Clinical and research laboratories keep samples in small capped tubes, 96 to a rack, and must regroup them for each study. By hand this is slow, and tubes get swapped. They need a benchtop tube sorter: a machine that picks single tubes from any of 20 racks, reads the code on each tube's base, and sets the tube down in any other place.

A small firm will build it to order for single laboratories. A technician with hand tools must be able to open it, change a worn part and close it again. One person loads racks by hand and needs a free view and reach to all of them. The machine has its own operating panel and a separate emergency stop. It stands in a clean, dry room, but a tube may spill, and the spill must not reach live parts.

The maker is a sheet-metal and machining shop. Moulds are out of the question for this product, and its deburring tumbler takes only small pieces.

| Need | Target or limit |
|---|---|
| Volume | 40 a year |
| Racks | 20, each 127.5 × 85.6 × 28.4 mm, 8 × 12 places at 9 mm |
| Tube | 45 mm long, under 5 g; cap 8.2 mm across, 7 mm high; stands 47.5 mm high in the rack |
| Drawing out a tight tube | 5 N |
| One tube, read and moved, longest way | 15 s |
| Bench space, without leads and stop button | 1,300 × 750 mm |
| Mass with full racks | 75 kg |
| Supply | 230 V, 200 W |
| Push on a misplaced tube | 20 N at most |
| Power failure | no tube dropped, nothing sinks |
| Gaps that close on a hand | 25 mm at least (ISO 13854) |

## Design

**What the racks and tubes ask for**

The tube weighs almost nothing, so position and room decide the design. Caps of 8.2 mm at 9 mm pitch leave 0.8 mm between neighbours. A carried tube must pass over others that stand 47.5 mm high. The loads are the machine's own moving masses, a tight tube at 5 N, and a hand that leans on something.

**Twenty racks on one bench**

I set the racks five across and four deep, at 150 × 96 mm. That leaves 22.5 mm between their short ends, where fingers take hold. Four across and five deep would be narrower, but adds 96 mm of depth: 666 + 96 = 762 mm, over the 750 allowed. A table that carries the racks under a fixed arm also fails. The rack field is 418 mm deep and would need some 360 mm of travel, 780 mm in all.

So the racks stand still and the gripper moves in X, Y and Z. A bridge with a beam at front and rear would be stiff, but its front beam stands between the operator and the racks. I use one beam at the rear and an arm that reaches forward. A free arm magnifies any give in its guides: the rails lie 70 mm apart and the tip is 538 mm from their middle, so 0.1 mm at the rails is 0.77 mm at the tip. A slim leg with a roller on the deck therefore carries the front end. The leg is cranked 30 mm to the right; a straight one would run 4 mm into the console at the reader.

**Base and beam**

The deck is 8 mm aluminium plate on three channels. It weighs 1.148 × 0.605 × 0.008 m × 2,700 kg/m³ = 15 kg. In steel it would weigh 44 kg and take the machine past 75 kg.

The beam's core is milled from flat bar to 106.8 × 34 mm, with a trough for the belt and a lane for cables. Between the posts its section without the rails' shoulders has about 197,000 mm⁴. With 90 N midway between posts 813 mm apart it bends 90 × 813³ / (48 × 69,000 × 197,000) = 0.07 mm. Both rails lie against shoulders cut in the same set-up as their seats.

The arm is a closed aluminium extrusion with a floor. A die may pay here because the hollow box would be slow to mill, but 40 arms use only 22 m a year, so its cost needs a quote. Dowels place posts, beam, saddle and arm, so a dismantled arm goes back where it was.

**Fingers in the gaps between caps**

Two jaws along a row would need to fit in 0.8 mm. On the diagonals the gap is 9 × √2 − 8.2 = 4.5 mm, so four fingers, each 1.5 mm thick, stand there. They are laser-cut from stainless 420, hardened and ground.

One 20° cone spreads all four tails, so the fingers close together and centre the tube. A spring of about 10.5 N pushes the cone into its closing position, and a solenoid opens it. The other way round, a power cut would drop the tube. The solenoid gives 23 N hot against 13 N of spring. I expect about 4 N a finger on the cap after friction. A tight tube may slip until the claws hook 0.25 mm under the cap's edge.

Open claws stand 10.3 mm apart, which leaves 1 mm a side for errors of position. A sprung tongue in each rack pocket pushes the rack against fixed pads to stay within that.

**When the gripper comes down on something**

The gripper hangs on a shoulder screw and can rise 10 mm against a spring. A switch trips after 2 mm. Stopping from 120 mm/s at 2 m/s², with 5 ms of delay, takes 3.6 + 0.6 = 4.2 mm, so it stops within the travel. Even at the end of it the push is 11 N of spring plus at most 6.8 N of weight, 17.8 N without the guide's friction.

**Three drives**

- **X:** about 8.6 kg at 2 m/s² takes 17 N, and some 10 N of friction. A size 23 stepper at half its 1.2 N m gives 0.6 / 0.01146 = 52 N through a 24-tooth pulley. A screw of 8 mm lead would have to turn at 56 rev/s to reach 450 mm/s, so X and Y have belts.
- **Y:** 2.6 kg at 2 m/s² takes 5 N, and some 5 N of friction. A size 17 motor at half its 0.55 N m gives 0.275 / 0.00955 = 28.8 N, and is rated at 28 N.
- **Z:** a motor with an 8 mm lead screw is rated at 45 N against 8 N for lifting and speeding up and 5 N for a tight tube. One cycle has 408 mm of vertical travel. With a 2 mm lead at the same motor speed this alone takes 14 s; here it takes 3.8 s.

The guides are size 15 miniature rails on X and Y, and size 12 on Z. Each motor has an encoder, and each axis finds its end by a switch and its zero by the next index pulse.

**Reading from below**

The code is on the tube's base, so a fixed reader looks up through a glass window over a hole in the deck, left of the racks. A white sleeve shades and spreads its light. A sensor beside it proves that a tube is held.

**Power above the spill**

Supply, drivers and control board stand on a tray above the deck, under the console's hood; drivers and board are plugged from above. Foam seals the gap between deck and skirts. Each contact of the stop button opens its own relay; the two lie in series and cut drivers and solenoid, while the logic stays on. The button stands in its own box beside the machine; touchscreen and start button sit on the console's slope.

Y cables run in an energy chain in the beam and rise through the cover's slot in a printed chimney. Z cables go through a 17 mm hose from the rear of the beam to the head.

**Making forty a year**

Skirts, console and sheet covers are laser-cut, bent where they need it and powder-coated. Precise pieces are milled from aluminium, with seats that must agree cut in one set-up. Nose and cable guides are printed, since no mould is allowed. Both skirts, hood, beam cover and head cover are too large for the tumbler. Their edges are broken 0.3 mm by hand as flat blanks, which is extra labour on every machine.

Motors, rails, belts, bearings, solenoid, supply, drivers, screen and readers are bought.

**Building and opening it**

Base and deck come first, then tray, beam, arm and head. Cables are pulled while base and console are open, and skirts and hood go on last. A hatch in the console's left side reaches the last plugs, so the hood lifts off with no lead between it and the base. The beam's lid slides out from under the saddle, and a new X belt is drawn in behind the old one with the arm in place. Finger pins sit in through holes and are punched out.

**Check against the brief**

- **Volume, 40 a year:** no mould is needed; the shop's hours and the die are not costed yet, and must be before release.
- **Racks and reach:** met. All 1,920 places and the reader lie within travel; the rearmost row has only 1.5 mm to spare, and the reader 1 mm. For the operator, the arm parked at the reader leaves all racks free: the head ends 5 mm left of them.
- **Tight tube, 5 N:** to be tested. The drive has the force, but the hold depends on 0.25 mm of claw.
- **15 s:** met by calculation. Z takes 3.8 s and X 5.3 s, with 41 mm at creeping speed near the console. About 6 s remain for gripping, reading, settling and Z's slower approach to tubes.
- **Bench space:** met, about 1,175 × 666 mm with inlet, gland and hose box.
- **Mass:** met, 60 kg plus 2.4 kg of full racks.
- **Supply:** met on paper. The branches draw about 6 A at 24 V, 144 W, which leaves 56 W for the supply's losses.
- **Push, 20 N:** to be tested downward, missed sideways. Downward it is 17.8 N standing, which leaves only 2.2 N for the guide's friction and the first impact. At first touch 5.6 + 6.8 = 12.4 N already press, and up to 0.69 kg at 120 mm/s brings 5 mJ; a tube would have to give 1.3 mm to take that within the other 7.6 N. So Z must meet tubes more slowly, at a speed yet to be set. Sideways nothing yields, and X alone is rated at 52 N. A tube drawn just clear of its well reaches 28.4 + 45 = 73.4 mm above the deck. Carried 3 mm below the top of Z's travel, a tube whose cap is gripped 1.5 mm low would pass at 72.5 mm and strike it. So the controller carries tubes at the very top, 77 mm above the deck; that leaves 77 − 1.5 − 73.4 = 2.1 mm, which have to be measured. A tube that lies on the deck end-on between leg and console is still caught: it is 45 mm long, the leg comes within 26 mm of the console, and X may press with 50 N there. With the console 49 mm further left, as the gaps below need, and the leg still cranked, 26 + 49 − 8 = 67 mm would remain and the tube would lie free, but the model doesn't have that yet. How X, and Y with its 28 N, can yield at 20 N anywhere else has still to be worked out, and the model has nothing for it. A tube left on another's cap is loose and falls at a touch.
- **Power failure:** the tube stays held. The slide hangs on its balance spring and the motor's detent, which must hold 5.6 N × 8 mm / 2π = 7 N mm when raised. To be tested.
- **Spill:** to be tested. The code reader and the mains inlet sit below deck level. The hood's lower edge, the reader plate's edge and the tube sensor's foot have no seal in the model, and need one first.
- **25 mm gaps:** missed. At the reader the arm passes 7 mm over the console's top, overlapping it by 16 mm. The head also stops 11 mm from the leg and 6 mm from the beam. Near the console the controller holds X to 50 mm/s and 50 N, but that is a setting and no guard. I accepted this to keep the reader close to the racks. But a hand can be caught there, so before release the console must stand 49 mm further left, the leg 21 mm further forward and the beam 29 mm further back. This counts 1 mm of spare travel in X, 7 mm that an axis can run on into its buffers and 3 mm for the beam's screw heads; it makes about 1,224 × 716 mm, still within the bench space, and costs a larger deck and a longer arm. Under the gripper the gap closes on the racks in any case; that place needs a guard, or proof that the push there is harmless. The leg keeps its crank, since a straight one would come within 26 + 49 − 8 − 30 = 37 mm of the console and could still catch a tube. The model doesn't have these new positions yet.

design.py (build123d, millimetres) builds the pieces and their assembly, and ends with product, the parts list, where each made piece names the folder of its shop programs. Its other words: bodies: what moves as one, the first standing still; joins: how the copies of a body hold; joints: a tree, each at 0 in the pose drawn; stops: copies that meet at the end of a range; couples: gears, screws, belts and cables; followers: pushed along until they touch; springs: their two ends; cables: drawn only; order: each copy with the way it comes from, and how far; show: about six seconds of the product at work; beside: lies by the product; yearly: how many are made in a year; spec: the ratings, loads, sizes and flows of such a product; drives: what moves each axis; tools: tool points with their payload; unit: two parts of one bought reducer or screw. Part 1 of 5:

FILE: design.py
"""Benchtop tube sorter: an XYZ cantilever robot that moves single sample tubes between twenty 96-place racks."""

import math
from functools import cache

from build123d import *


RIGHT, LEFT, REAR, FRONT, UP, DOWN = (1, 0, 0), (-1, 0, 0), (0, 1, 0), (0, -1, 0), (0, 0, 1), (0, 0, -1)
STAND, HANG = (Align.CENTER, Align.CENTER, Align.MIN), (Align.CENTER, Align.CENTER, Align.MAX)
PITCH = {3: 0.5, 4: 0.7, 5: 0.8, 6: 1, 8: 1.25, 16: 1}
SWITCH_PITCH = 0.5  # M5 sensor barrels
CLEAR = {3: 3.4, 4: 4.5, 5: 5.5, 6: 6.6, 8: 9}
STUD = {3: 5, 4: 8}  # of the standoffs
SPOT = {3: 6.2, 4: 7.6, 5: 9.5}  # counterbores for cap screws
SHEET, BEND_R = 1.5, 1.5  # all covers
EDGE_BREAK = 0.3  # on the cut edges that a hand meets; the large folded covers are brushed to it as flat blanks
CLINCH_HOLE, STANDOFF_HOLE = {3: 4.2, 4: 5.4}, {3: 4.2, 4: 7.1}
DOWEL, SMALL_DOWEL, TIGHT, SNUG, EASY = 4, 3, -0.02, 0.02, 0.1  # a dowel's hole: pressed, sliding, and between pieces that are drilled in jigs
DUCT_D, LEAD_IN = 14, 0.5  # each cable way passes a plug of 12 x 5
FINGER_GAP = 25  # ISO 13854


def grid(xs, ys, zs):
    """Every point with one of these x, y and z; each is a number or several."""
    xs, ys, zs = ([v] if isinstance(v, (int, float)) else v for v in (xs, ys, zs))
    return [(x, y, z) for x in xs for y in ys for z in zs]


def pair(half, middle=0):
    return (middle - half, middle + half)


def row(count, pitch, middle=0):
    return [middle + (k - (count - 1) / 2) * pitch for k in range(count)]


def at(origin, points):
    """Points of a piece, seen from where its origin lies."""
    return [tuple(o + v for o, v in zip(origin, p)) for p in points]


def level(points, x=None, y=None, z=None):
    """The same pattern on another face."""
    return [tuple(v if new is None else new for v, new in zip(p, (x, y, z))) for p in points]


# ---- Base: x and y count from its front left corner
LENGTH, DEPTH, CORNER_R = 1153, 610, 15
FOOT_D, FOOT_H, FOOT_BASE, FOOT_STUD = 60, 18, 11, 30  # each is locked by a nut under the floor pan
FLOOR_T, FLOOR_INSET = 2, 3.5
BEARER_H, BEARER_W, BEARER_T = 120, 50, 5
BEARER_X, BEARER_Y = (117, 576.5, 1036), (45, 535)
DECK_T, DECK_INSET = 8, 2.5
SEAL_T, SEAL_H, SEAL_Z = 1.5, 5, 0.5  # foam between deck and skirts, squeezed by a third
FLOOR_Z = FOOT_H + FLOOR_T
UNDER_DECK = FLOOR_Z + BEARER_H
DECK_Z = UNDER_DECK + DECK_T
SKIRT_Z, SKIRT_H, SKIRT_SEAM, SEAM_GAP = FOOT_H - SHEET, 129.5, 65, 1
SKIRT_FLANGE, SKIRT_EDGE = 20, 12
FOOT_Y, FLOOR_SCREW_Y, DECK_BOLT_Y = (70, 510), (160, 290, 420), (97, 241, 385)
FRONT_SKIRT_SCREWS = grid(row(4, 340, LENGTH / 2), SKIRT_EDGE, 0)
REAR_SKIRT_SCREWS = level(FRONT_SKIRT_SCREWS, y=DEPTH - SKIRT_EDGE) + grid((SKIRT_EDGE, LENGTH - SKIRT_EDGE), (110, 520), 0)
BEARER_HOLE_D, BEARER_HOLES = 50, grid(-BEARER_W / 2, (200, 380), 45)  # cable and air ways

# ---- Electrics: they stand on the deck under the console's hood, above any spill, and are plugged from above
TRAY_X, TRAY_Y, TRAY_T, TRAY_LIFT = (38, 216), (92, 394), 2, 10
TRAY_Z, TRAY_SCREWS = DECK_Z + TRAY_LIFT + TRAY_T, grid((46, 176), (100, 244), DECK_Z) + grid((79, 176), 386, DECK_Z)
SUPPLY_L, SUPPLY_W, SUPPLY_H = 215, 115, 30
SUPPLY_AT, SUPPLY_SCREWS = (214, 257.5, TRAY_Z + SUPPLY_W / 2), grid(pair(75), -SUPPLY_W / 2, 12.5)  # on its side, with the terminals to the rear
SUPPLY = Location(Plane(SUPPLY_AT, x_dir=FRONT, z_dir=LEFT))
TERMINALS = grid(-104, row(9, 9.5), 13)  # live, neutral, earth, three of 0 V and three of 24 V
DRIVER_AT, DRIVER_SCREWS, DRIVER_PLUGS = grid(row(3, 42, 100), 328, TRAY_Z), grid(0, pair(56), 0), grid(-9, row(3, 32), 84)  # plugs: command, encoder, power and motor
BOARD_L, BOARD_W, BOARD_T, BOARD_LIFT = 110, 160, 1.6, 10
BOARD_AT = (113, 178, TRAY_Z - TRAY_T + BOARD_LIFT)
BOARD_SCREWS = [p for p in grid(row(3, BOARD_L / 2 - 5), row(3, BOARD_W / 2 - 5), 0) if any(p)]
PORTS = {"x step": (-31, 73), "y step": (-31, 63), "z step": (-8, 63), "x power": (13, 66), "y power": (26, 66), "z power": (39, 66), "supply": (41, -14), "stop": (36, -73), "fan": (14, -73),
         "panel": (-16, -73), "start": (-34, -73), "tube sensor": (-48, -56), "x switch": (-48, -14), "y switch": (-48, 14), "head": (-48, 47), "solenoid": (-8, 53)}  # keyed plugs on the motion board
FAN_AT, FAN_SCREWS, FAN_H, FAN_BORE = (182, 55, DECK_Z), grid(pair(25), pair(25), 0), 25, 57  # draws air from the base into the console
INTAKE_AT, OUTLET_AT, VENT_SLOT, VENT_PITCH, VENT_SLOTS = (200, 110), (150, 90), (80, 4.5), 10, 9  # in the floor pan, and in the hood's rear wall
EARTH_AT, BOND_AT = (65, 230, FOOT_H), (50, 110, FOOT_H)  # one stud for the inlet's earth alone, one for the leads to supply, skirts and deck
REAR_EARTH_AT, FRONT_EARTH_AT, DECK_EARTH_AT, LUG_T, LUG_L = (0, 150, 85), (0, 40, 85), (*BOND_AT[:2], UNDER_DECK), 0.8, 18
TOP_EARTH_AT, HOOD_EARTH_AT, TOOTHED_T = (130, 425, DECK_Z), (35, 497, 256), 0.8  # the hood's stud lies behind the hatch; the toothed washers as pressed
INLET_AT, INLET_CUT, INLET_SCREWS = (0, 200, 85), (27.5, 47.5), grid(0, pair(20), 0)  # IEC C14 with switch and fuse
GLAND_AT = (0, 300, 50)
STOP_BOX_AT = (-200, 300, 0)

# ---- Racks: ANSI/SLAS 1 microplate footprint, wells to ANSI/SLAS 4
RACK_L, RACK_W, RACK_H, RACK_STEP, WELL_PITCH = 127.5, 85.6, 28.4, 18.5, 9
TUBE_D, CAP_D, CAP_H, TUBE_L, TUBE_SEAT, TUBE_FOOT = 7.6, 8.2, 7, 45, 2.5, (5.6, 3)
COLUMNS, ROWS, COLUMN_PITCH, ROW_PITCH = 5, 4, 150, 96
GRID_AT, GRID_L, GRID_W, GRID_T, GRID_R = (731, 241, DECK_Z), 765, 418, 5, 8
POCKET_L, POCKET_W, POCKET_R = 128.2, 85.9, 3.1  # over the datum pads
POCKET_RELIEF, DATUM, DATUM_RAMP = 0.5, (5, 12), 2  # the pads lie this far from the corners; with the relief, any rack of 127.76 x 85.48 and R1.58 or more goes in
POCKET_LEAD, LEAD_ANGLE, BARB_H, BARB = 3, 30, 0.3, 0.4  # the lead-in ends in barbs, which bite into the rack's ends and keep it down
POCKETS = grid(row(COLUMNS, COLUMN_PITCH), row(ROWS, ROW_PITCH), 0)
TONGUE_T, TONGUE_Y, SLIT = 1.6, (-22, 38), 3  # a tongue pushes each rack to the pocket's left pads
PAD = (4, 16, 4.5)  # sponge behind the tongue's nose, squeezed 25 %: 8 N on a rack of 127.5, 12 N on one of 128
TONGUE_NOSE, TONGUE_BACK = POCKET_L - RACK_L, POCKET_L / 2 + POCKET_RELIEF + TONGUE_T
GRID_SCREWS = grid(pair(GRID_L / 2 - 10), pair(GRID_W / 2 - 10), 0)
GRID_SLOT, GRID_CLEAR = 1.5, 4.8  # the left dowel places the grid; the right one stands in a slot this much longer than wide, and the screws in coarse holes (ISO 273)
GRID_DOWELS, GRID_BOND = grid(pair(GRID_L / 2 - 10), 0, 0), (27 - GRID_L / 2, GRID_W / 2 - 10, 0)  # a small screw beside the rear left one leads static to the deck
WELLS = grid(row(12, WELL_PITCH), row(8, WELL_PITCH), 0)
RACK_AT = at((GRID_AT[0] - TONGUE_NOSE / 2, *GRID_AT[1:]), POCKETS)
OPEN_RACK, OPEN_WELL = 10, 45

# ---- Reading station
STRIP_W, STRIP_R = 57, 5
READER_AT, READER_L, READER_T = (312.5, 332, DECK_Z), 100, 6
BLANK_AT, BLANK_L, BLANK_T = (312.5, 185, DECK_Z), 180, 3
READER_SCREWS, BLANK_SCREWS = (grid(pair(STRIP_W / 2 - 7), pair(size / 2 - 7), 0) for size in (READER_L, BLANK_L))
SLEEVE_X, SLEEVE_D, SLEEVE_H, SLEEVE_BORE = 13.5, 16, 28, 10
SLEEVE_FLANGE, SLEEVE_FLANGE_T, WINDOW_T = 20, 3, 1  # the flange is shut in between plate and deck, and the window is sealed to the deck
SENSOR_X, SENSOR_H, SENSOR_AIM, LENS_X, LENS_D = -8.5, 22, 55, 0.5, 4  # it looks up past the sleeve's rim, at the tube while that hangs 3 over the sleeve
SENSOR_SCREWS = grid(SENSOR_X, pair(21), 0)
CAMERA, CAMERA_H, CAMERA_DROP = 32, 45, 15
BRACKET_T, BRACKET_W, BRACKET_FLANGE, BRACKET_H = 2, 44, 22, 62
BRACKET_AT = (READER_AT[0] + SLEEVE_X, READER_AT[1] + CAMERA / 2, UNDER_DECK)
BRACKET_SCREWS, CAMERA_SCREWS = grid((-15, 5), 14, 0), grid(pair(10), 0, -40)

# ---- Console
CONSOLE_AT, CONSOLE_W, CONSOLE_D, CONSOLE_H, CONSOLE_FRONT = (8, 8, DECK_Z), 238, 489, 228, 109
CONSOLE_RUN = CONSOLE_H - CONSOLE_FRONT  # the slope stands at 45 degrees
SCREEN_AT, BEZEL, BEZEL_T, SCREEN, SCREEN_CUT = (96, 90, 0), (178, 136), 6, (116, 87), (162, 120)
SCREEN_SCREWS = at(SCREEN_AT, grid(pair(85), pair(40), 0))
BUTTON_AT, PANEL_HOLE = (207, 37, 0), 22.2
SOCKET_Y, SOCKET_Z = (90, 140, 190), 50  # hand reader, memory stick, network
SERIAL_AT, SERIAL_CUT, SERIAL_SCREWS = (0, 52, 55), (11.4, 19.5), grid(0, 0, pair(12.5))  # D-sub 9
# The hood goes on and comes off with no lead between it and the base: X motor, encoder, panel, start button, code reader and earth are connected through a hatch in its left side
HATCH_Y, HATCH_Z, HATCH_R, HATCH_LAP = (140, 470), (85, 205), 6, 14
HATCH_SCREWS = grid(0, row(3, (HATCH_Y[1] - HATCH_Y[0] + HATCH_LAP - HATCH_R) / 2, sum(HATCH_Y) / 2), (HATCH_Z[0] - HATCH_LAP / 2, HATCH_Z[1] + HATCH_LAP / 2))
HATCH_EARTH_AT = (-SHEET, 432, 110)
RAIL_ANGLE, RAIL_WALL, RAIL_Y = 25, 4, (22, 422)
RAIL_MID = sum(RAIL_Y) / 2
RAIL_FOOT_SCREWS, RAIL_SIDE_SCREWS = grid(15, pair(160), 0), grid(0, pair(185), 17)
RAIL_PLACES = [Pos(CONSOLE_AT) * Location((x, RAIL_MID, 0), (0, 0, turn)) for x, turn in ((SHEET, 0), (CONSOLE_W - SHEET, 180))]
RAIL_DECK_SCREWS = [tuple((place * Pos(p)).position) for place in RAIL_PLACES for p in RAIL_FOOT_SCREWS]
SIGNAL_DUCT, MAINS_DUCT, CONSOLE_DUCT_D = (62, 420, 0), (195, 420, 0), 40
STAND_AT = (125, 310, DECK_Z + CONSOLE_H)

# ---- Guides: rail width, rail height, waist, hole pitch, block top, gap, block width, length, steel length, holes along, across, depth
SIZE_15 = (15, 10, 12.6, 40, 16, 4, 32, 42.1, 26.7, 20, 25, 4)
SIZE_12 = (12, 8, 10, 25, 13, 3, 27, 34.7, 21.7, 15, 20, 3.5)
RAIL_SINK, TOP_15, TOP_12, DATUM_H = 4.5, SIZE_15[4], SIZE_12[4], 2  # rails and blocks are set against shoulders of this height
STOP_ANGLE, STOP_WALL, STOP_W, BUFFER_EYE, SWITCH_EYE = 25, 5, 24, 20, 18
STOP_SCREWS, BUFFER_Y, SWITCH_Y = grid(-17, pair(6.5), 0), 6, -6.5
BUFFER_D, BUFFER_H, OVERRUN = 8, 8, 3

# ---- Belts: HTD 3M, tightened to 40 N a run on X and 25 N on Y
BELT_PITCH, BELT_BACK, BELT_LAND, BELT_TOOTH = 3, 0.8, 0.38, 1.15
X_TEETH, X_BELT_W, Y_TEETH, Y_BELT_W = 24, 15, 20, 9
HUB_L, HUB_WALL, FLANGE_T, FACE_PLAY = 7.5, 4, 1.2, 1.3
X_PITCH_R, Y_PITCH_R = (teeth * BELT_PITCH / (2 * math.pi) for teeth in (X_TEETH, Y_TEETH))
X_PULLEY_W, Y_PULLEY_W = (belt + FACE_PLAY + 2 * FLANGE_T for belt in (X_BELT_W, Y_BELT_W))
X_CLAMP_L, Y_CLAMP_L, CLAMP_T, CLAMP_EDGE = 42, 30, 5, 7  # the X belt's two ends meet in its clamp, seven teeth each
IDLER_X, IDLER_Y, IDLER_T = (-8, 46), (-8, 12), 8
IDLER_SLOTS, IDLER_TRAVEL = grid((18, 32), 5, 0), 5
AXLE_SEAT, AXLE_JOURNAL = 5.025, 4.99  # ground: H7/s6 in the plate, g6 in the bearings
AXLE_D, AXLE_COLLAR, CLIP_GROOVE, CLIP_W, SHIM_T = 5, 6.8, 4, 0.75, 0.5  # 685 bearings, DIN 6799 clip

# ---- Beam: x counts from the base's left end, y from the beam's middle, z from its underside
POST_X, POST_Y, POST_L, POST_W, POST_H, POST_R = (170, LENGTH - 170), 567, 100, 50, 145, 2
POST_SCREWS, POST_BORE, POST_RECESS = grid(pair(24), pair(20), 0), 25, (30, 2)
POST_FOOT_DOWELS, POST_HEAD_DOWELS = (grid(pair(40), y, 0) for y in pair(17))  # of the posts
BEAM_W, BEAM_H, BEAM_CAP_T = 110, 83, 3
BEAM_AT = (0, DEPTH - BEAM_W / 2, DECK_Z + POST_H)
CORE_X, CORE_HALF, CORE_H, CORE_FLOOR, CORE_R = (84, LENGTH - BEAM_CAP_T), 53.4, 32, 7, 7.5
TROUGH_Y, LANE_Y, LANE_X, LANE_FLOOR, RIB_H = (-26, 5.5), (8, 25), (150, 1126), 4, 21  # a rib parts the belt's trough from the cables' lane
LANE_MID, LANE_SLOT_L = sum(LANE_Y) / 2, 40
SIDE_SCREW_Z = 25
BEAM_SCREW_X, BEAM_END_SCREWS = row(4, 300, 578), grid(CORE_X[1], pair(30), SIDE_SCREW_Z)
CORE_POST_SCREWS = [p for x in POST_X for p in at((x, POST_Y - BEAM_AT[1], CORE_FLOOR), POST_SCREWS)]
CORE_DOWELS = [p for x in POST_X for p in at((x, POST_Y - BEAM_AT[1], 0), POST_HEAD_DOWELS)]
ARM_X, X_RANGE = 338, (-79, 681)  # from the reader to the last wells; the leg stops a finger's gap short of the console
X_RAIL_Y, X_RAIL_L, X_RAIL_HOLES = 35, 880, 22
X_MID = ARM_X + sum(X_RANGE) / 2
X_RAIL_SCREWS = grid(row(X_RAIL_HOLES, SIZE_15[3], X_MID), pair(X_RAIL_Y), CORE_H)
X_MOTOR, X_BELT_C = (48.5, TROUGH_Y[0], 30), 1053
X_HUB_GAP = 4
X_BELT_Y = X_MOTOR[1] + X_HUB_GAP + HUB_L + X_PULLEY_W / 2
X_PLATE_T, X_PLATE_LEFT, X_PLATE_HALF = 6, 2, 28
NEMA23_SCREWS, X_PLATE_SCREW_X, X_CAP_SCREW_Z = grid(pair(23.57), 0, pair(23.57)), (96, 112), pair(15)
X_IDLER = (X_MOTOR[0] + X_BELT_C, TROUGH_Y[0], X_MOTOR[2])
X_CROSS_SCREWS, X_IDLER_SCREWS = (grid(xs, -CORE_HALF, SIDE_SCREW_Z) for xs in (X_PLATE_SCREW_X, [X_IDLER[0] + p[0] for p in IDLER_SLOTS]))
X_IDLER_THREAD, KEY_HOLE = 10, 5.5  # a key reaches the idler's screws from the rear
X_CROSS_SINK, MOTOR_WINDOW = 4.4, 62
X_CARRIAGE_L, X_CARRIAGE_W, X_CARRIAGE_T, X_CARRIAGE_SINK, X_BLOCK_X = 110, 104, 12, 5.5, pair(30)
X_CARRIAGE_AT = (ARM_X, BEAM_AT[1], BEAM_AT[2] + CORE_H + TOP_15)
PILLAR_X, PILLAR_L, PILLAR_W, PILLAR_TOP, BEAM_SLOT_W = pair(34), 22, 8, 36, 11
SADDLE_L = 92
BEAM_SLOT_X = pair((X_RANGE[1] - X_RANGE[0] + X_CARRIAGE_L) / 2 + FINGER_GAP, X_MID)
LID_LEFT, LID_T, LID_GAP = 112, 6, 0.5  # the strip between the slots slides out from under the saddle and lifts off belt, clamp and chain
LID_BOX_Y, LID_BOX_H, LID_WALL = (-24, 2), 19, 3  # a hollow rib under it: a hand's 100 N bends it 2.2, and it runs 4 over the carriage
LID_SCREWS = grid((LID_LEFT + 18, CORE_X[1] - 8), pair(6, 17), CORE_H)
X_BLOCK_SCREWS = [p for b in grid(X_BLOCK_X, pair(X_RAIL_Y), X_CARRIAGE_T) for p in at(b, grid(pair(SIZE_15[9] / 2), pair(SIZE_15[10] / 2), 0))]
X_BOSS_DROP = CORE_H + TOP_15 - X_MOTOR[2] - X_PITCH_R - BELT_BACK
X_CLAMP_X = -75  # on a tongue beside the saddle: a new belt is drawn in behind the old one, with the arm in place
X_CLAMP_SCREWS = grid(pair(X_CLAMP_L / 2 - CLAMP_EDGE, X_CLAMP_X), pair(X_BELT_W / 2 + 3, X_BELT_Y), X_CARRIAGE_T)
CHAIN_W, CHAIN_H, CHAIN_WALL, CHAIN_END_L, CHAIN_SCREWS = 16, 12, 2, 24, grid(pair(6), 0, 0)  # energy chain
CHAIN_FIXED, CHAIN_MOVING, CHAIN_LOOP_X = (678, LANE_MID, LANE_FLOOR), (20, LANE_MID, X_CARRIAGE_T), 739
CHAIN_R = (CORE_H + TOP_15 + X_CARRIAGE_T - LANE_FLOOR) / 2
# The Y leads cross the carriage in a covered groove and rise through the front slot in a chimney; the earth wire rises through the rear slot in a guide
GROOVE_X, GROOVE_Y, GROOVE_FLOOR, GROOVE_MOUTH, GROOVE_R = (-15, -3), (-39, 23), 4.5, (4, 10), 4.2
COVER_X, COVER_Y, COVER_T, COVER_PLAY = (-22.5, 7), (-43, -27, 10), 2, 0.2  # it lies flush in a rebate
CHIMNEY_WALL, CHIMNEY_TOP, CHIMNEY_DOOR = 1.2, PILLAR_TOP - 0.4, 3
COVER_SCREWS = grid(2.5, (-X_RAIL_Y, 6), X_CARRIAGE_T)
GUIDE_AT, GUIDE_BORE, GUIDE_DOOR, GUIDE_FOOT_T, GUIDE_SCREW = (-50, X_RAIL_Y, X_CARRIAGE_T), 4.5, 11, 3, (0, 9, 0)
X_STOP_Y = 38  # two buffers at each end take the arm at full speed in 4 mm
X_STOP_HALF = (X_RANGE[1] - X_RANGE[0] + X_CARRIAGE_L) / 2 + OVERRUN + BUFFER_H
X_STOPS = [Location((x, y, CORE_H), (0, 0, turn)) for x, turn in zip(pair(X_STOP_HALF, X_MID), (0, 180)) for y in (X_STOP_Y, -X_STOP_Y)]
BOX_X, BOX_W, BOX_D, BOX_Z, FITTING_HOLE = 585, 60, 51.5, (3, 80), 20.2
BOX_FITTING_Y, BOX_SCREWS, BOX_WINDOW, BOX_WINDOW_Z = 22, grid(pair(18), 0, SIDE_SCREW_Z), (32, 13), 12

# ---- Arm: x counts from its middle, y from the base's front, z from its underside
SADDLE_Y, SADDLE_T = (-54, 45), 6
SADDLE_AT = (ARM_X, BEAM_AT[1], X_CARRIAGE_AT[2] + PILLAR_TOP)
SADDLE_FRONT, SADDLE_REAR = (grid(pair(38), y, 0) for y in pair(X_RAIL_Y))  # countersunk beside the arm, and black cap screws behind it
SADDLE_DOWELS = [(28, -X_RAIL_Y, 0), (-28, X_RAIL_Y, 0)]
SADDLE_EARTH = (-34, 16, SADDLE_T)
ARM_SCREWS = grid((2, 20), -46, 0) + grid((-16.5, 20), -10, 0)  # from the saddle's origin
ARM_DOWELS, ARM_DUCT = grid(11, (-49, 1), 0), (-16.5, -X_RAIL_Y, 0)
BUSH_D, BUSH_FLANGE, BUSH_FLANGE_T, SADDLE_BUSH_L = 16, 18, 1, 3  # two bushes, their flanges shut in between saddle and arm
ARM_AT, ARM_W, ARM_H, ARM_Y, ARM_CAP_T = (ARM_X, 0, SADDLE_AT[2] + SADDLE_T), 60, 97, (17, 561), 2
CREEP_X = CONSOLE_AT[0] + CONSOLE_W + FINGER_GAP + ARM_W / 2 - ARM_X  # left of here the arm closes on the console's top, and the controller holds it to 50 mm/s and 50 N
ARM_LEFT, ARM_TOP, ARM_RIGHT = SHEET - ARM_W / 2, ARM_H - SHEET, ARM_W / 2 - 2 * SHEET
WALL_X, HOLLOW_X, HOLLOW_Z = -3, (-23.5, -9), (8, 84.5)
ARM_SLOTS, ARM_SLOT_Y = ((23, 8), (51, 10)), (65, 505)  # height and width of each slot
ARM_LIP_Z, LIP_SCREW_Z, SILL_SCREW_Z, ARM_SCREW_Y = 84.5, 89, 4, row(3, 215, 280)
ARM_TOP_SCREWS = grid(-16, ARM_SCREW_Y, ARM_TOP)
ARM_END_SCREWS = [(-16, 0, 4), (17, 0, 4), (-16, 0, 90)]
CARRIAGE_Y, Y_RANGE = 315.5, (-216, 146)  # the wells span 351; the head stops 11 short of the leg and 6 short of the beam
Y_RAIL_Z, Y_RAIL_L, Y_RAIL_HOLES = 29, 470, 12
Y_MID = CARRIAGE_Y + sum(Y_RANGE) / 2
Y_RAIL_SCREWS = grid(WALL_X, row(Y_RAIL_HOLES, SIZE_15[3], Y_MID), Y_RAIL_Z)
Y_DRIVE, Y_BELT_C = (ARM_LEFT, 533, 67), 468
Y_FLANGE_D, Y_FLANGE_T = 15, 1  # F686, with a locating flange to ISO 492
Y_BEARING_D, Y_SHAFT_D, Y_SHAFT_X, RING_PROUD = 13, 6, (-42, 19), Y_FLANGE_T + SHIM_T  # F686 bearings, each with a shim
Y_BELT_X = WALL_X + RING_PROUD + HUB_L + Y_PULLEY_W / 2
Y_IDLER = (WALL_X, Y_DRIVE[1] - Y_BELT_C, Y_DRIVE[2])
Y_IDLER_SCREWS = [(WALL_X, Y_IDLER[1] - x, Y_IDLER[2] - y) for x, y, _ in IDLER_SLOTS]
HOUSING, HOUSING_L, NEMA17_PILOT, COUPLING_D, COUPLING_L = 55.2, 40, 22.1, 16, 24.5
HOUSING_REGISTER = Y_FLANGE_D + SNUG  # a lip centres the housing on the left bearing's flange, so that motor and shaft are in line
COUPLING_HUB, CLAMP_SCREW_R = 8, 5.2  # each hub's screw lies across its slit, this far off the axis
HOUSING_SCREWS, Y_MOTOR_SCREWS, HOUSING_DUCT_Z = grid(0, pair(21.5), pair(21.5)), grid(0, pair(15.5), pair(15.5)), -21
MOTOR_COVER, MOTOR_COVER_WALL, MOTOR_COVER_L, MOTOR_COVER_R, MOTOR_COVER_SCREW_X = 60, 2, 145, 4, -27
MOTOR_VENT = (-97, 12, 50, 4)  # x, z, length, width
Y_STOP_Z = 34
Y_SWITCH_DUCT = (WALL_X, 551, Y_STOP_Z - SWITCH_Y)
Y_CARRIAGE_AT = (ARM_X + WALL_X + TOP_15, CARRIAGE_Y, ARM_AT[2] + Y_RAIL_Z)
Y_CARRIAGE_L, Y_CARRIAGE_T, Y_CARRIAGE_LOW, Y_BLOCK_Y = 88, 11, -17, pair(22)  # it is longer than its blocks, so that the buffers meet it
LEDGE_X, LEDGE_LOW, LEDGE_TOP = -14, 18, Y_DRIVE[2] - Y_RAIL_Z - Y_PITCH_R - BELT_BACK
TAB_L, TAB_T, TAB_END = 50, 6, 22.5
TAB_SCREWS = grid(TAB_END, pair(18), [z - Y_RAIL_Z for z, _ in ARM_SLOTS])
TAB_DOWELS = [(TAB_END, y, z - Y_RAIL_Z) for y, (z, _) in zip(pair(10), ARM_SLOTS)]
Y_BLOCK_SCREWS = [p for y in Y_BLOCK_Y for p in grid(Y_CARRIAGE_T, pair(SIZE_15[9] / 2, y), pair(SIZE_15[10] / 2))]
Y_CLAMP_X = Y_BELT_X - WALL_X - TOP_15
Y_CLAMP_SCREWS = grid(pair(Y_BELT_W / 2 + 3, Y_CLAMP_X), pair(Y_CLAMP_L / 2 - CLAMP_EDGE), LEDGE_TOP)
Y_STOP_HALF = (Y_RANGE[1] - Y_RANGE[0] + Y_CARRIAGE_L) / 2 + OVERRUN + BUFFER_H
Y_STOPS = [Location(Plane((WALL_X, y, Y_STOP_Z), x_dir=way, z_dir=RIGHT)) for y, way in zip(pair(Y_STOP_HALF, Y_MID), (REAR, FRONT))]
LEG_T, LEG_W, LEG_X, LEG_CRANK, LEG_KNEE, LEG_FOOT = 15, 30, -18, 30, (-55, -97), -232
ROLLER_D, ROLLER_W, ROLLER_HUB, ROLLER_THROW, ROLLER_HEXAGON = 24, 7, 15, 0.8, (10, 5)  # a spanner on its eccentric hub sets it down on the deck
ROLLER_AT = (28, ARM_Y[0], DECK_Z + ROLLER_D / 2 - ARM_AT[2])
BRACE_X, BRACE_W, BRACE_T, BRACE_RUN, BRACE_TAB = 20, 8, 2, 98, 20
BRACE_LEG_SCREW, BRACE_ARM_SCREW = (BRACE_X, ARM_Y[0], -BRACE_RUN - 13), (BRACE_X, ARM_Y[0] + BRACE_RUN + 13, 0)
NOSE_HALF, NOSE_Y, NOSE_TOP, NOSE_LOW, NOSE_NECK, NOSE_LIP = 34, (-2, 43, 57), 115, -53, (-24, 18), 101
NOSE_SCREW = (ARM_Y[0] - LEG_T / 2, -38)

# ---- Head: x counts from the plate's inner face, y from the rail, z from the cover's lower edge
HEAD_PLATE_T = 8
HEAD_AT = (Y_CARRIAGE_AT[0] + TAB_END + HEAD_PLATE_T, 310, 236)
HEAD_W, HEAD_Y, HEAD_H, HEAD_BEVEL, HEAD_ROOM = 64, (-66, 38), 368, 27, 55
HEAD_STUDS, HEAD_PILLARS = [(0, -59, 25), (0, -59, 230), (0, 32, 228), (0, 6, 353)], grid(0, 32, (25, 124))  # the cover's pillars; the two under the arm are screwed on from outside
HEAD_SCREWS = HEAD_STUDS + HEAD_PILLARS
HEAD_FITTING = (24.5, 17, HEAD_H)
HEAD_TAB_SCREWS, HEAD_TAB_DOWELS = (at([c - h for c, h in zip(Y_CARRIAGE_AT, HEAD_AT)], at((HEAD_PLATE_T, 0, 0), points)) for points in (TAB_SCREWS, TAB_DOWELS))
JUNCTION_AT, JUNCTION_SCREWS = (0, HEAD_FITTING[1], 337), grid(0, pair(5), 8.5)  # where the hose's cables end
HOSE_CORES = [(4 * math.cos(a), 4 * math.sin(a), 0) for a in map(math.radians, (30, 270, 150))]  # Z motor, Z encoder, signals
Z_RANGE, OVERTRAVEL = (-100, 3), 10  # the collision switch trips after 2; stopping from full speed takes 4.2 more
Z_RAIL_MID, Z_RAIL_L, Z_RAIL_HOLES, Z_BLOCK_Z = 118, 220, 9, (138, 202)
Z_RAIL_SCREWS = grid(0, 0, row(Z_RAIL_HOLES, SIZE_12[3], Z_RAIL_MID))
Z_RAIL_DOWELS = grid(0, (SIZE_12[0] + SMALL_DOWEL) / 2, pair(75, Z_RAIL_MID))  # the rail is set against them
Z_BLOCK_SCREWS = grid(0, pair(SIZE_12[10] / 2), pair(SIZE_12[9] / 2))
Z_STOP = Location(Plane((0, 0, 229), x_dir=DOWN, z_dir=RIGHT))
SCREW_X, SCREW_D, SCREW_LEAD, SCREW_L, Z_MOTOR_Z = 31.5, 8, 8, 200, 272  # Tr8 x 8
MOUNT_T, MOUNT_RIGHT, MOUNT_Y, MOUNT_SCREW_Y = 10, 22, (-30, 23), pair(8)
Z_MOTOR_SCREWS = grid(pair(15.5), pair(15.5), 0)
NUT_Z, NUT_BARREL, NUT_FLANGE, NUT_FLANGE_T = 184, 10.2, 22, 3.5
NUT_SCREWS = grid(pair(8 * math.sqrt(0.5)), pair(8 * math.sqrt(0.5)), 0)
CARRIER_T, CARRIER_RIGHT, CARRIER_Y, CARRIER_WALL, CARRIER_HALF, CARRIER_TOP = 10, 12, (-30, 25), 7, 13.5, 31
# The lower stop: a lug of the nut carrier meets a buffer beside the rail 2 beyond the range, with the nut still on its screw, the blocks on their rail and the fingers 7 over the deck
CARRIER_LUG, Z_OVERRUN, Z_STOP_W, Z_STOP_L, Z_STOP_SINK = (2, 15), 2, 12, 24, 5
Z_STOP_AT, Z_STOP_SCREWS = (0, CARRIER_LUG[1] + Z_STOP_W / 2, NUT_Z - CARRIER_T + Z_RANGE[0] - Z_OVERRUN - BUFFER_H), grid(Z_STOP_W, 0, (-12, -20))
Z_BUFFER_AT = (Z_STOP_W / 2, 0, 0)
SLIDE_T, SLIDE_Y, SLIDE_Z, SLIDE_HORN_Y, SLIDE_SCREW_Y = 11, (-21.5, 25), (-34, 16), 11, (-12, 18)
LINK_X, LINK_Y, LINK_D, LINK_HEAD, LINK_SINK = TOP_12 + SLIDE_T / 2, -18, 4, 7, 5
TRIP_AT, TRIP_GAP = (LINK_X - SCREW_X, CARRIER_Y[0], -4.5), 0.5  # the collision switch sees the link screw's head until the gripper is pushed up, or its lead breaks
LINK_GAP = NUT_Z - CARRIER_T - Z_BLOCK_Z[0] - SLIDE_Z[1]
LINK_L = LINK_GAP + CARRIER_T - LINK_SINK
POST_PIN_X, POST_PIN_D, POST_PIN_IN, POST_PIN_OUT, POST_PIN_GROOVE = 2, 4, 8, 10, 6  # hold the balance spring
BALANCE_L = Z_MOTOR_Z - MOUNT_T / 2 - NUT_Z + CARRIER_T / 2

# ---- Gripper: z counts from the lower edge of the tube's cap
# One sprung cone spreads the tails of all four fingers, so that they close together and centre the tube. The solenoid pushes it down, and light springs open them.
GRIP_X, GRIP_Y, SHELF_T, SHELF_HALF, SHELF_Z = 22.5, -38, 8, 18, 72
GRIP_AT = (HEAD_AT[0] + GRIP_X, HEAD_AT[1] + GRIP_Y, HEAD_AT[2] + Z_BLOCK_Z[0] + SLIDE_Z[0] - SHELF_T - SHELF_Z)
BODY_FLANGE, BODY_FLANGE_T, BODY_BOSS, BODY_LOW, BODY_SCREW_R = 32, 8, 24, 20, 12.5
FINGER_T, SLOT_W, SLOT_TOP, PIVOT_R, PIVOT_Z, PIVOT_D, PIN_D, PIN_L = 1.5, 1.6, 60, 9, 30, 2.1, 2, 12  # cone and tube press each finger outward against its pin, so its play doesn't count
PUNCH_HOLE = 2.4  # from both faces to each pin, so that it is driven out to change a finger or its spring
CONE_BORE = 10.5  # guides the spring and clears the cone, which runs on the solenoid's own bearings
CONE_FLOOR, CONE_D, CONE_NECK, CONE_ANGLE, CONE_Z, GRIP_STROKE = 27, 9.96, 6, 20, (43, 53.5, 66), 3  # z: its foot, the taper's start, its top
OVERCLOSE = 1.5  # the cone is this far from its stop on a cap of 8.2, and the fingers open to 10.3 across their claws
CONE_SLOPE, LOBE_Z, LOBE_R = math.tan(math.radians(CONE_ANGLE)), 56, 1.5
CONE_TAPER_TOP = CONE_Z[1] + (CONE_D - CONE_NECK) / 2 / CONE_SLOPE
LOBE = (CONE_D / 2 - (LOBE_Z - CONE_Z[1]) * CONE_SLOPE + LOBE_R / math.cos(math.radians(CONE_ANGLE)), LOBE_Z)
SPRING_R, SPRING_Z, SPRING_POCKET = (2, 7), 23.5, 3.2
CAP_PLAY = 1.5  # a cap may stand this much high or low: the fingers close on its side, between claw and shoulder
SHOULDER, CLAW, FINGER_TIP = (2.4, CAP_H + CAP_PLAY), (3.85, -CAP_PLAY), -CAP_PLAY - 1.4  # the claw draws a tight tube by the cap's edge; the shoulder presses it home, and overhangs the cap even when open
SOLENOID_D, SOLENOID_L, SOLENOID_M, SOLENOID_PILOT, PLUNGER_D = 32, 57, 16, 3, 13
PLUNGER_TIP = CONE_Z[2] - 5 - SHELF_Z - SHELF_T
FINGER_TURNS = (45, 135, 225, 315)  # the gaps between tubes are widest on the diagonals

# wire, outside diameter, active coils, free length, fitted length
CONE_SPRING = (0.8, 9, 9, 28.5, CONE_Z[0] - CONE_FLOOR)  # 10.5 N, which is about 4 N a finger on the tube; 13 N when open
FINGER_SPRING = (0.3, 3, 6, 7.5, SPRING_R[1] - SPRING_R[0])  # 1.7 N
LINK_SPRING = (0.6, 7, 9, 30, LINK_GAP)  # 5.6 to 11 N
BALANCE_SPRING = (0.6, 9, 54, 50, BALANCE_L - POST_PIN_D)  # 1.2 to 5.4 N; slide and gripper weigh 6.8 N, and the motor's detent holds the rest


# ---------------------------------------------------------------- features


def facing(way, points):
    """Places on a face that looks this way."""
    return [Location(Plane(origin=p, z_dir=way)) for p in points]


def drill(way, points, d, depth):
    with Locations(*facing(way, points)):
        Cylinder(d / 2, depth, align=HANG, mode=Mode.SUBTRACT)


def tap(way, points, m, reach):
    """Blind threads for screws that go in by reach, with the run-out of tap and drill."""
    drill(way, points, m, reach + 2 * PITCH[m])
    drill(way, points, m - PITCH[m], reach + 3.6 * PITCH[m])


def counterbore(way, points, m, sink, depth):
    drill(way, points, CLEAR[m], depth)
    drill(way, points, SPOT[m], sink)


def countersink(way, points, m, depth=None):
    """For ISO 10642 heads; with a depth, over a clearance hole."""
    if depth:
        drill(way, points, CLEAR[m], depth)
    with Locations(*facing(way, points)):
        Cone(m / 2, 1.12 * m, 0.62 * m, align=HANG, mode=Mode.SUBTRACT)


def lead_in(way, points, d, size=LEAD_IN):
    with Locations(*facing(way, points)):
        Cone(d / 2, d / 2 + size, size, align=HANG, mode=Mode.SUBTRACT)


def seat(way, points, d, depth):
    """A hole for a dowel, an axle, a bearing or a pilot."""
    drill(way, points, d, depth)
    lead_in(way, points, d)


def block(x, y, z, mode=Mode.ADD):
    """A box between these limits."""
    with Locations((sum(x) / 2, sum(y) / 2, sum(z) / 2)):
        Box(x[1] - x[0], y[1] - y[0], z[1] - z[0], mode=mode)


def profile(corners, mode=Mode.ADD):
    """An outline from corners (u, v) or (u, v, radius)."""
    with BuildSketch(mode=Mode.PRIVATE) as shape:
        points = [c[:2] for c in corners]
        area = sum(a[0] * b[1] - b[0] * a[1] for a, b in zip(points, points[1:] + points[:1]))
        Polygon(*(points if area > 0 else points[::-1]), align=None)
        for u, v, *radius in corners:
            if radius and radius[0]:
                fillet(shape.vertices().sort_by_distance((u, v, 0))[0], radius[0])
    add(shape.sketch, mode=mode)


def inward(points, t):
    """The same line of straights, t further to its left."""
    ways = [(Vector(*b) - Vector(*a)).normalized() for a, b in zip(points, points[1:])]
    lefts = [Vector(-w.Y, w.X) for w in ways]
    moved = [Vector(*p) + (a + b) * (t / (1 + a.dot(b))) for p, a, b in zip(points, lefts[:1] + lefts, lefts + lefts[-1:])]
    return [(p.X, p.Y) for p in moved]


def bent(points, t=SHEET, r=BEND_R):
    """The section of a sheet that is bent to the left at each inner point; the points lie on its outside."""
    radii = [0] + [1] * (len(points) - 2) + [0]
    profile([(*p, (r + t) * k) for p, k in zip(points, radii)] + [(*p, r * k) for p, k in zip(inward(points, t), radii)][::-1])


def flange(start, end, inside, height, wings=(0, 0)):
    """Bends a flange up from the sheet's edge between start and end, on its outer face. The sheet lies to the left, seen from inside; wings widen the flange past the bend."""
    along, up, outer = Vector(end) - Vector(start), Vector(inside), BEND_R + SHEET
    plane = Plane(origin=start, x_dir=along.normalized().cross(up), z_dir=-along)
    with BuildSketch(plane) as section:
        bent([(-0.5, 0), (outer, 0), (outer, height)])
    extrude(section.sketch, amount=along.length, dir=along.normalized())
    for side, wing, shift in ((1, wings[0], 0), (-1, wings[1], -along.length)):
        if wing:
            with BuildSketch(plane.offset(shift)) as leg:
                profile([(BEND_R, outer), (outer, outer), (outer, height), (BEND_R, height)])
            extrude(leg.sketch, amount=wing, dir=plane.z_dir * side)


def tray(plane, outline, height, closed):
    """A sheet on the plane with a flange of this height on each side of the outline, which runs anticlockwise; unless closed, the last side stays open."""
    outer = BEND_R + SHEET
    ring = [outline[-1], *outline, *outline[:2]] if closed else outline
    base, lining = ([*inward(ring, t)][1:-1] if closed else inward(ring, t) for t in (outer, SHEET))
    with BuildSketch(plane) as floor:
        profile(base[:-1] if closed else base)
    extrude(floor.sketch, amount=SHEET, dir=plane.z_dir)
    wings = [max(math.sqrt(max(math.dist(a, b) ** 2 - BEND_R ** 2, 0)) - 0.15, 0) for a, b in zip(base, lining)]
    for k in range(len(base) - 1):
        a, b = (plane.from_local_coords(p) for p in base[k:k + 2])
        reliefs = [0.8 if wing else 0 for wing in wings[k:k + 2]]
        way = (b - a).normalized()
        flange(a + way * reliefs[0], b - way * reliefs[1], plane.z_dir, height, [w + r for w, r in zip(wings[k:k + 2], reliefs)])


def cut_edges(sheet):
    """The square edges round both faces of a folded sheet, without those of round holes."""
    sides = {}
    for face in sheet.faces():
        for edge in face.edges():
            sides.setdefault(edge, []).append(face.normal_at(edge @ 0.5))
    return ShapeList(edge for edge, normals in sides.items() if abs(normals[0].dot(normals[-1])) < 0.5 and not edge.is_closed and abs(edge.length - SHEET) > 0.01)


def turned(corners):
    """Revolves corners (r, z) about z."""
    with BuildSketch(Plane.XZ) as half:
        profile(corners)
    revolve(half.sketch, axis=Axis.Z)


def spots(places, points):
    return [tuple((place * Pos(p)).position) for place in places for p in points]


# ---------------------------------------------------------------- base


DECK_DUCTS, POST_DUCT = [SIGNAL_DUCT, MAINS_DUCT], (POST_X[0], POST_Y, 0)


def make_deck():
    with BuildPart() as deck:
        with BuildSketch():
            with Locations((LENGTH / 2, DEPTH / 2)):
                RectangleRounded(LENGTH - 2 * DECK_INSET, DEPTH - 2 * DECK_INSET, CORNER_R - DECK_INSET)
        extrude(amount=DECK_T)
        countersink(UP, grid(BEARER_X, DECK_BOLT_Y, DECK_T), 5, DECK_T)
        drill(DOWN, [p for x in POST_X for p in at((x, POST_Y, 0), POST_SCREWS)], CLEAR[5], DECK_T)
        seat(UP, [p for x in POST_X for p in at((x, POST_Y, DECK_T), POST_FOOT_DOWELS)], DOWEL + EASY, DECK_T)
        drill(DOWN, DECK_DUCTS, CONSOLE_DUCT_D, DECK_T)
        drill(DOWN, [POST_DUCT], POST_BORE, DECK_T)
        drill(DOWN, level([FAN_AT], z=0), FAN_BORE, DECK_T)
        drill(DOWN, level(at(READER_AT, [(SLEEVE_X, 0, 0)]), z=0), SLEEVE_D, DECK_T)  # the reader looks through here
        drill(DOWN, level(at(READER_AT, [(SENSOR_X, 0, 0)]), z=0), DUCT_D, DECK_T)
        threads = ([DECK_EARTH_AT, TOP_EARTH_AT] + at(GRID_AT, GRID_SCREWS) + at(READER_AT, READER_SCREWS) + at(BLANK_AT, BLANK_SCREWS) + at(BRACKET_AT, BRACKET_SCREWS)
                   + RAIL_DECK_SCREWS + TRAY_SCREWS + at(FAN_AT, FAN_SCREWS))
        drill(DOWN, level(threads, z=0), 4, DECK_T)
        drill(DOWN, level(at(GRID_AT, [GRID_BOND]), z=0), 3, DECK_T)
        seat(UP, level(at(GRID_AT, GRID_DOWELS), z=DECK_T), DOWEL + TIGHT, DECK_T)
    return deck.part


BEARER_SECTION = [(-BEARER_W / 2, 0), (BEARER_W / 2, 0), (BEARER_W / 2, BEARER_T), (BEARER_T - BEARER_W / 2, BEARER_T), (BEARER_T - BEARER_W / 2, BEARER_H - BEARER_T),
                  (BEARER_W / 2, BEARER_H - BEARER_T), (BEARER_W / 2, BEARER_H), (-BEARER_W / 2, BEARER_H)]


def make_bearer():
    with BuildPart() as bearer:
        with BuildSketch(Plane.XZ.offset(-BEARER_Y[1])):
            profile(BEARER_SECTION)
        extrude(amount=BEARER_Y[1] - BEARER_Y[0])
        drill(UP, grid(0, DECK_BOLT_Y, BEARER_H), 5, BEARER_T)
        drill(DOWN, grid(0, FOOT_Y, 0), 8, BEARER_T)
        drill(DOWN, grid(0, FLOOR_SCREW_Y, 0), 5, BEARER_T)
        drill(LEFT, BEARER_HOLES, BEARER_HOLE_D, BEARER_T)
    return bearer.part


SKIRT_NUTS = FRONT_SKIRT_SCREWS + REAR_SKIRT_SCREWS
DRIVER_NUTS = [p for driver in DRIVER_AT for p in at(driver, DRIVER_SCREWS)]


def vents(middle):
    with Locations(middle), GridLocations(1, VENT_PITCH, 1, VENT_SLOTS):
        SlotOverall(*VENT_SLOT)


def make_floor_pan():
    with BuildPart() as pan:
        with BuildSketch():
            with Locations((LENGTH / 2, DEPTH / 2)):
                RectangleRounded(LENGTH - 2 * FLOOR_INSET, DEPTH - 2 * FLOOR_INSET, CORNER_R - FLOOR_INSET)
        extrude(amount=FLOOR_T)
        with BuildSketch():
            vents(INTAKE_AT)
        extrude(amount=FLOOR_T, mode=Mode.SUBTRACT)
        drill(DOWN, grid(BEARER_X, FOOT_Y, 0), CLEAR[8], FLOOR_T)
        drill(DOWN, grid(BEARER_X, FLOOR_SCREW_Y, 0), CLEAR[5], FLOOR_T)
        drill(DOWN, level(SKIRT_NUTS, z=0), CLINCH_HOLE[4], FLOOR_T)
        drill(DOWN, level([EARTH_AT, BOND_AT], z=0), 4, FLOOR_T)
    return pan.part


def make_electronics_tray():
    with BuildPart() as plate:
        with BuildSketch():
            with Locations((sum(TRAY_X) / 2, sum(TRAY_Y) / 2)):
                RectangleRounded(TRAY_X[1] - TRAY_X[0], TRAY_Y[1] - TRAY_Y[0], 4)
        extrude(amount=TRAY_T)
        drill(DOWN, level(TRAY_SCREWS + spots([SUPPLY], SUPPLY_SCREWS), z=0), CLEAR[4], TRAY_T)
        drill(DOWN, level(DRIVER_NUTS, z=0), CLINCH_HOLE[4], TRAY_T)
        drill(DOWN, level(at(BOARD_AT, BOARD_SCREWS), z=0), STANDOFF_HOLE[3], TRAY_T)
    return plate.part


def skirt(outline, flanges, screws):
    """A wall round the outline, with flanges that reach under the floor pan."""
    foot = BEND_R + SHEET
    with BuildSketch(Plane.XY.offset(foot)) as plan:
        bent(outline, r=CORNER_R - SHEET)
    extrude(plan.sketch, amount=SKIRT_H - foot)
    for start, end, inside in flanges:
        flange((*start, foot), (*end, foot), inside, SKIRT_FLANGE)
    drill(DOWN, screws, CLEAR[4], SHEET)


def make_front_skirt(edge_break=EDGE_BREAK):
    with BuildPart() as front:
        skirt([(0, SKIRT_SEAM), (0, 0), (LENGTH, 0), (LENGTH, SKIRT_SEAM)], [((LENGTH - 22, 0), (22, 0), REAR)], FRONT_SKIRT_SCREWS)
        drill(LEFT, at((0, 0, -SKIRT_Z), [FRONT_EARTH_AT]), 4, SHEET)
        if edge_break:
            chamfer(cut_edges(front), edge_break)
    return front.part


def make_rear_skirt(edge_break=EDGE_BREAK):
    seam, end = SKIRT_SEAM + SEAM_GAP, 28
    with BuildPart() as rear:
        skirt([(LENGTH, seam), (LENGTH, DEPTH), (0, DEPTH), (0, seam)],
              [((end, DEPTH), (LENGTH - end, DEPTH), FRONT), ((0, seam), (0, DEPTH - end), RIGHT), ((LENGTH, DEPTH - end), (LENGTH, seam), LEFT)], REAR_SKIRT_SCREWS)
        inlet, gland, earth = at((0, 0, -SKIRT_Z), [INLET_AT, GLAND_AT, REAR_EARTH_AT])
        block((0, SHEET), pair(INLET_CUT[0] / 2, inlet[1]), pair(INLET_CUT[1] / 2, inlet[2]), Mode.SUBTRACT)
        drill(LEFT, at(inlet, INLET_SCREWS), CLINCH_HOLE[3], SHEET)
        drill(LEFT, [gland], 12.2, SHEET)
        drill(LEFT, [earth], 4, SHEET)
        if edge_break:
            edges = cut_edges(rear)
            under_corners = [edge for edge in edges if abs(edge.center().Z - BEND_R - SHEET) < 0.01]
            chamfer([edge for edge in edges if edge not in under_corners], edge_break)
            for path in Wire.combine(under_corners):
                with BuildSketch(Plane(path @ 0, x_dir=UP, z_dir=path % 0)) as bevel:
                    RegularPolygon(edge_break, 4)
                sweep(bevel.sketch, path, mode=Mode.SUBTRACT)
    return rear.part

def pocket_outline():
    """One rack pocket, with two datum pads on its front, rear and left, and the slit behind its tongue."""
    def pads(half, datum):
        out, (near, far) = datum + POCKET_RELIEF, DATUM
        one = [(near - DATUM_RAMP - half, out), (near - half, datum), (far - half, datum), (far + DATUM_RAMP - half, out)]
        return one + [(-u, v) for u, v in one[::-1]]

    wall, side, (tip, root), r = POCKET_L / 2 + POCKET_RELIEF, POCKET_W / 2 + POCKET_RELIEF, TONGUE_Y, SLIT / 2 - 0.1
    nose, long_side = POCKET_L / 2 - TONGUE_NOSE, pads(POCKET_L / 2, POCKET_W / 2)
    return [(-wall, -side, POCKET_R), *[(u, -v) for u, v in long_side], (wall, -side, POCKET_R),
            (wall, tip - SLIT), (TONGUE_BACK + SLIT, tip - SLIT, r), (TONGUE_BACK + SLIT, root, r), (TONGUE_BACK, root, r), (TONGUE_BACK, tip), (wall, tip), (nose, tip + 3), (nose, tip + 6), (wall, tip + 12),
            (wall, side, POCKET_R), *long_side[::-1], (-wall, side, POCKET_R), *[(-v, u) for u, v in pads(POCKET_W / 2, POCKET_L / 2)[::-1]]]


def make_rack_grid():
    left, right = -POCKET_L / 2, POCKET_L / 2 - TONGUE_NOSE
    with BuildPart(mode=Mode.PRIVATE) as pocket:
        with BuildSketch():
            profile(pocket_outline())
        extrude(amount=GRID_T)
        with BuildSketch(Plane.XY.offset(GRID_T - POCKET_LEAD)):  # lead-in
            with Locations(((left + right) / 2, 0)):
                RectangleRounded(right - left, POCKET_W, POCKET_R)
        extrude(amount=POCKET_LEAD, taper=-LEAD_ANGLE)
        block((left - BARB, right + BARB), pair(POCKET_W / 2 - DATUM[0] + DATUM_RAMP), (0, GRID_T - POCKET_LEAD - BARB_H))  # under the barbs
    with BuildPart() as plate:
        with BuildSketch():
            RectangleRounded(GRID_L, GRID_W, GRID_R)
        extrude(amount=GRID_T)
        with Locations(*POCKETS):
            add(pocket.part, mode=Mode.SUBTRACT)
        drill(DOWN, GRID_SCREWS, GRID_CLEAR, GRID_T)
        drill(DOWN, [GRID_BOND], CLEAR[3], GRID_T)
        drill(DOWN, GRID_DOWELS[:1], DOWEL + EASY, GRID_T)
        with BuildSketch():
            with Locations(GRID_DOWELS[1]):
                SlotCenterToCenter(GRID_SLOT, DOWEL + EASY)
        extrude(amount=GRID_T, mode=Mode.SUBTRACT)
    return plate.part


def make_reader_plate():
    with BuildPart() as plate:
        with BuildSketch():
            RectangleRounded(STRIP_W, READER_L, STRIP_R)
        extrude(amount=READER_T)
        drill(DOWN, READER_SCREWS, CLEAR[4], READER_T)
        drill(DOWN, [(SLEEVE_X, 0, 0)], SLEEVE_D + 0.2, READER_T)
        drill(DOWN, [(SLEEVE_X, 0, 0)], SLEEVE_FLANGE + 0.4, WINDOW_T + SLEEVE_FLANGE_T + 0.2)
        drill(DOWN, SENSOR_SCREWS, 3, READER_T)
        drill(DOWN, [(SENSOR_X, 0, 0)], 11.5, READER_T)  # for the sensor's plug
    return plate.part


def make_blank_plate():
    with BuildPart() as plate:
        with BuildSketch():
            RectangleRounded(STRIP_W, BLANK_L, STRIP_R)
        extrude(amount=BLANK_T)
        drill(DOWN, BLANK_SCREWS, CLEAR[4], BLANK_T)
    return plate.part


def make_reader_sleeve():
    """Shades and spreads the reader's light round the bottom of the tube."""
    bore, rim, outside, low = SLEEVE_BORE / 2, SLEEVE_FLANGE / 2, SLEEVE_D / 2, WINDOW_T - READER_T
    with BuildPart() as sleeve:
        turned([(bore, low), (rim, low), (rim, low + SLEEVE_FLANGE_T), (outside, low + SLEEVE_FLANGE_T), (outside, SLEEVE_H - 0.5), (outside - 0.5, SLEEVE_H), (bore, SLEEVE_H)])
    return sleeve.part


def make_reader_bracket():
    with BuildPart() as bracket:
        with BuildSketch(Plane.YZ):
            bent([(BRACKET_FLANGE, 0), (0, 0), (0, -BRACKET_H)], BRACKET_T, BRACKET_T)
        extrude(amount=BRACKET_W / 2, both=True)
        drill(UP, BRACKET_SCREWS, CLEAR[4], BRACKET_T)
        drill(FRONT, CAMERA_SCREWS, CLEAR[3], BRACKET_T)
    return bracket.part


def make_motion_board():
    with BuildPart() as board:
        with BuildSketch():
            Rectangle(BOARD_L, BOARD_W)
        extrude(amount=BOARD_T)
        drill(DOWN, BOARD_SCREWS, 3.2, BOARD_T)
    return board.part


# ---------------------------------------------------------------- console

CONSOLE_OUTLINE = [(CONSOLE_D, 0), (CONSOLE_D, CONSOLE_H), (CONSOLE_RUN, CONSOLE_H), (0, CONSOLE_FRONT), (0, 0)]
SLOPE = Location((0, 0, CONSOLE_FRONT), (45, 0, 0))
SLOPE_WAY = (0, -math.sqrt(0.5), math.sqrt(0.5))


def make_console_hood(edge_break=EDGE_BREAK):
    motor_x, motor_z = X_MOTOR[0] - CONSOLE_AT[0], BEAM_AT[2] + X_MOTOR[2] - DECK_Z
    with BuildPart() as hood:
        with BuildSketch(Plane.YZ):
            bent(CONSOLE_OUTLINE)
        extrude(amount=CONSOLE_W)
        with Locations(SLOPE * Pos(SCREEN_AT)):
            Box(*SCREEN_CUT, SHEET, align=HANG, mode=Mode.SUBTRACT)
        drill(SLOPE_WAY, spots([SLOPE], SCREEN_SCREWS), CLEAR[3], SHEET)
        drill(SLOPE_WAY, spots([SLOPE], [BUTTON_AT]), PANEL_HOLE, SHEET)
        block(pair(MOTOR_WINDOW / 2, motor_x), pair(SHEET, CONSOLE_D), pair(MOTOR_WINDOW / 2, motor_z), Mode.SUBTRACT)  # for the X motor
        with BuildSketch(Plane.XZ.offset(-CONSOLE_D)):
            vents(OUTLET_AT)
        extrude(amount=SHEET, mode=Mode.SUBTRACT)
        drill(REAR, at([-v for v in CONSOLE_AT], [HOOD_EARTH_AT]), 4, SHEET)
        if edge_break:
            chamfer(cut_edges(hood), edge_break)
    return hood.part


def console_side():
    with BuildSketch(Plane.YZ) as side:
        lining = inward(CONSOLE_OUTLINE, SHEET)
        profile([lining[0], *((*p, BEND_R) for p in lining[1:-1]), lining[-1]])
    extrude(side.sketch, amount=SHEET)
    drill(LEFT, at((0, RAIL_MID, 0), RAIL_SIDE_SCREWS), CLEAR[4], SHEET)


def make_console_right_side():
    with BuildPart() as side:
        console_side()
    return side.part


def hatch_outline(lap):
    with Locations((sum(HATCH_Y) / 2, sum(HATCH_Z) / 2)):
        RectangleRounded(HATCH_Y[1] - HATCH_Y[0] + 2 * lap, HATCH_Z[1] - HATCH_Z[0] + 2 * lap, HATCH_R)


def make_service_hatch():
    with BuildPart() as hatch:
        with BuildSketch(Plane.YZ):
            hatch_outline(HATCH_LAP)
        extrude(amount=-SHEET)
        drill(RIGHT, HATCH_SCREWS, CLEAR[3], SHEET)
        drill(LEFT, [HATCH_EARTH_AT], 4, SHEET)
    return hatch.part


def make_console_left_side():
    with BuildPart() as side:
        console_side()
        with BuildSketch(Plane.YZ):
            hatch_outline(0)
        extrude(amount=SHEET, mode=Mode.SUBTRACT)
        drill(LEFT, HATCH_SCREWS, CLINCH_HOLE[3], SHEET)
        drill(LEFT, grid(0, SOCKET_Y, SOCKET_Z), PANEL_HOLE, SHEET)
        block((0, SHEET), pair(SERIAL_CUT[0] / 2, SERIAL_AT[1]), pair(SERIAL_CUT[1] / 2, SERIAL_AT[2]), Mode.SUBTRACT)
        drill(LEFT, at(SERIAL_AT, SERIAL_SCREWS), 3.2, SHEET)
    return side.part


def angle(size, wall):
    return [(0, 0), (size, 0), (size, wall), (wall, wall), (wall, size), (0, size)]


def make_console_rail():
    with BuildPart() as rail:
        with BuildSketch(Plane.XZ):
            profile(angle(RAIL_ANGLE, RAIL_WALL))
        extrude(amount=(RAIL_Y[1] - RAIL_Y[0]) / 2, both=True)
        drill(DOWN, RAIL_FOOT_SCREWS, CLEAR[4], RAIL_WALL)
        drill(LEFT, RAIL_SIDE_SCREWS, 4, RAIL_WALL)
    return rail.part


# ---------------------------------------------------------------- beam and X axis


def make_post():
    with BuildPart() as post:
        with BuildSketch():
            RectangleRounded(POST_L, POST_W, POST_R)
        extrude(amount=POST_H)
        drill(DOWN, [(0, 0, 0)], POST_BORE, POST_H)  # cable way
        drill(DOWN, [(0, 0, 0)], *POST_RECESS)  # for the grommet's rim
        for way, z, dowels in ((DOWN, 0, POST_FOOT_DOWELS), (UP, POST_H, POST_HEAD_DOWELS)):
            tap(way, level(POST_SCREWS, z=z), 5, 13)
            seat(way, level(dowels, z=z), DOWEL + TIGHT, 10)
    return post.part
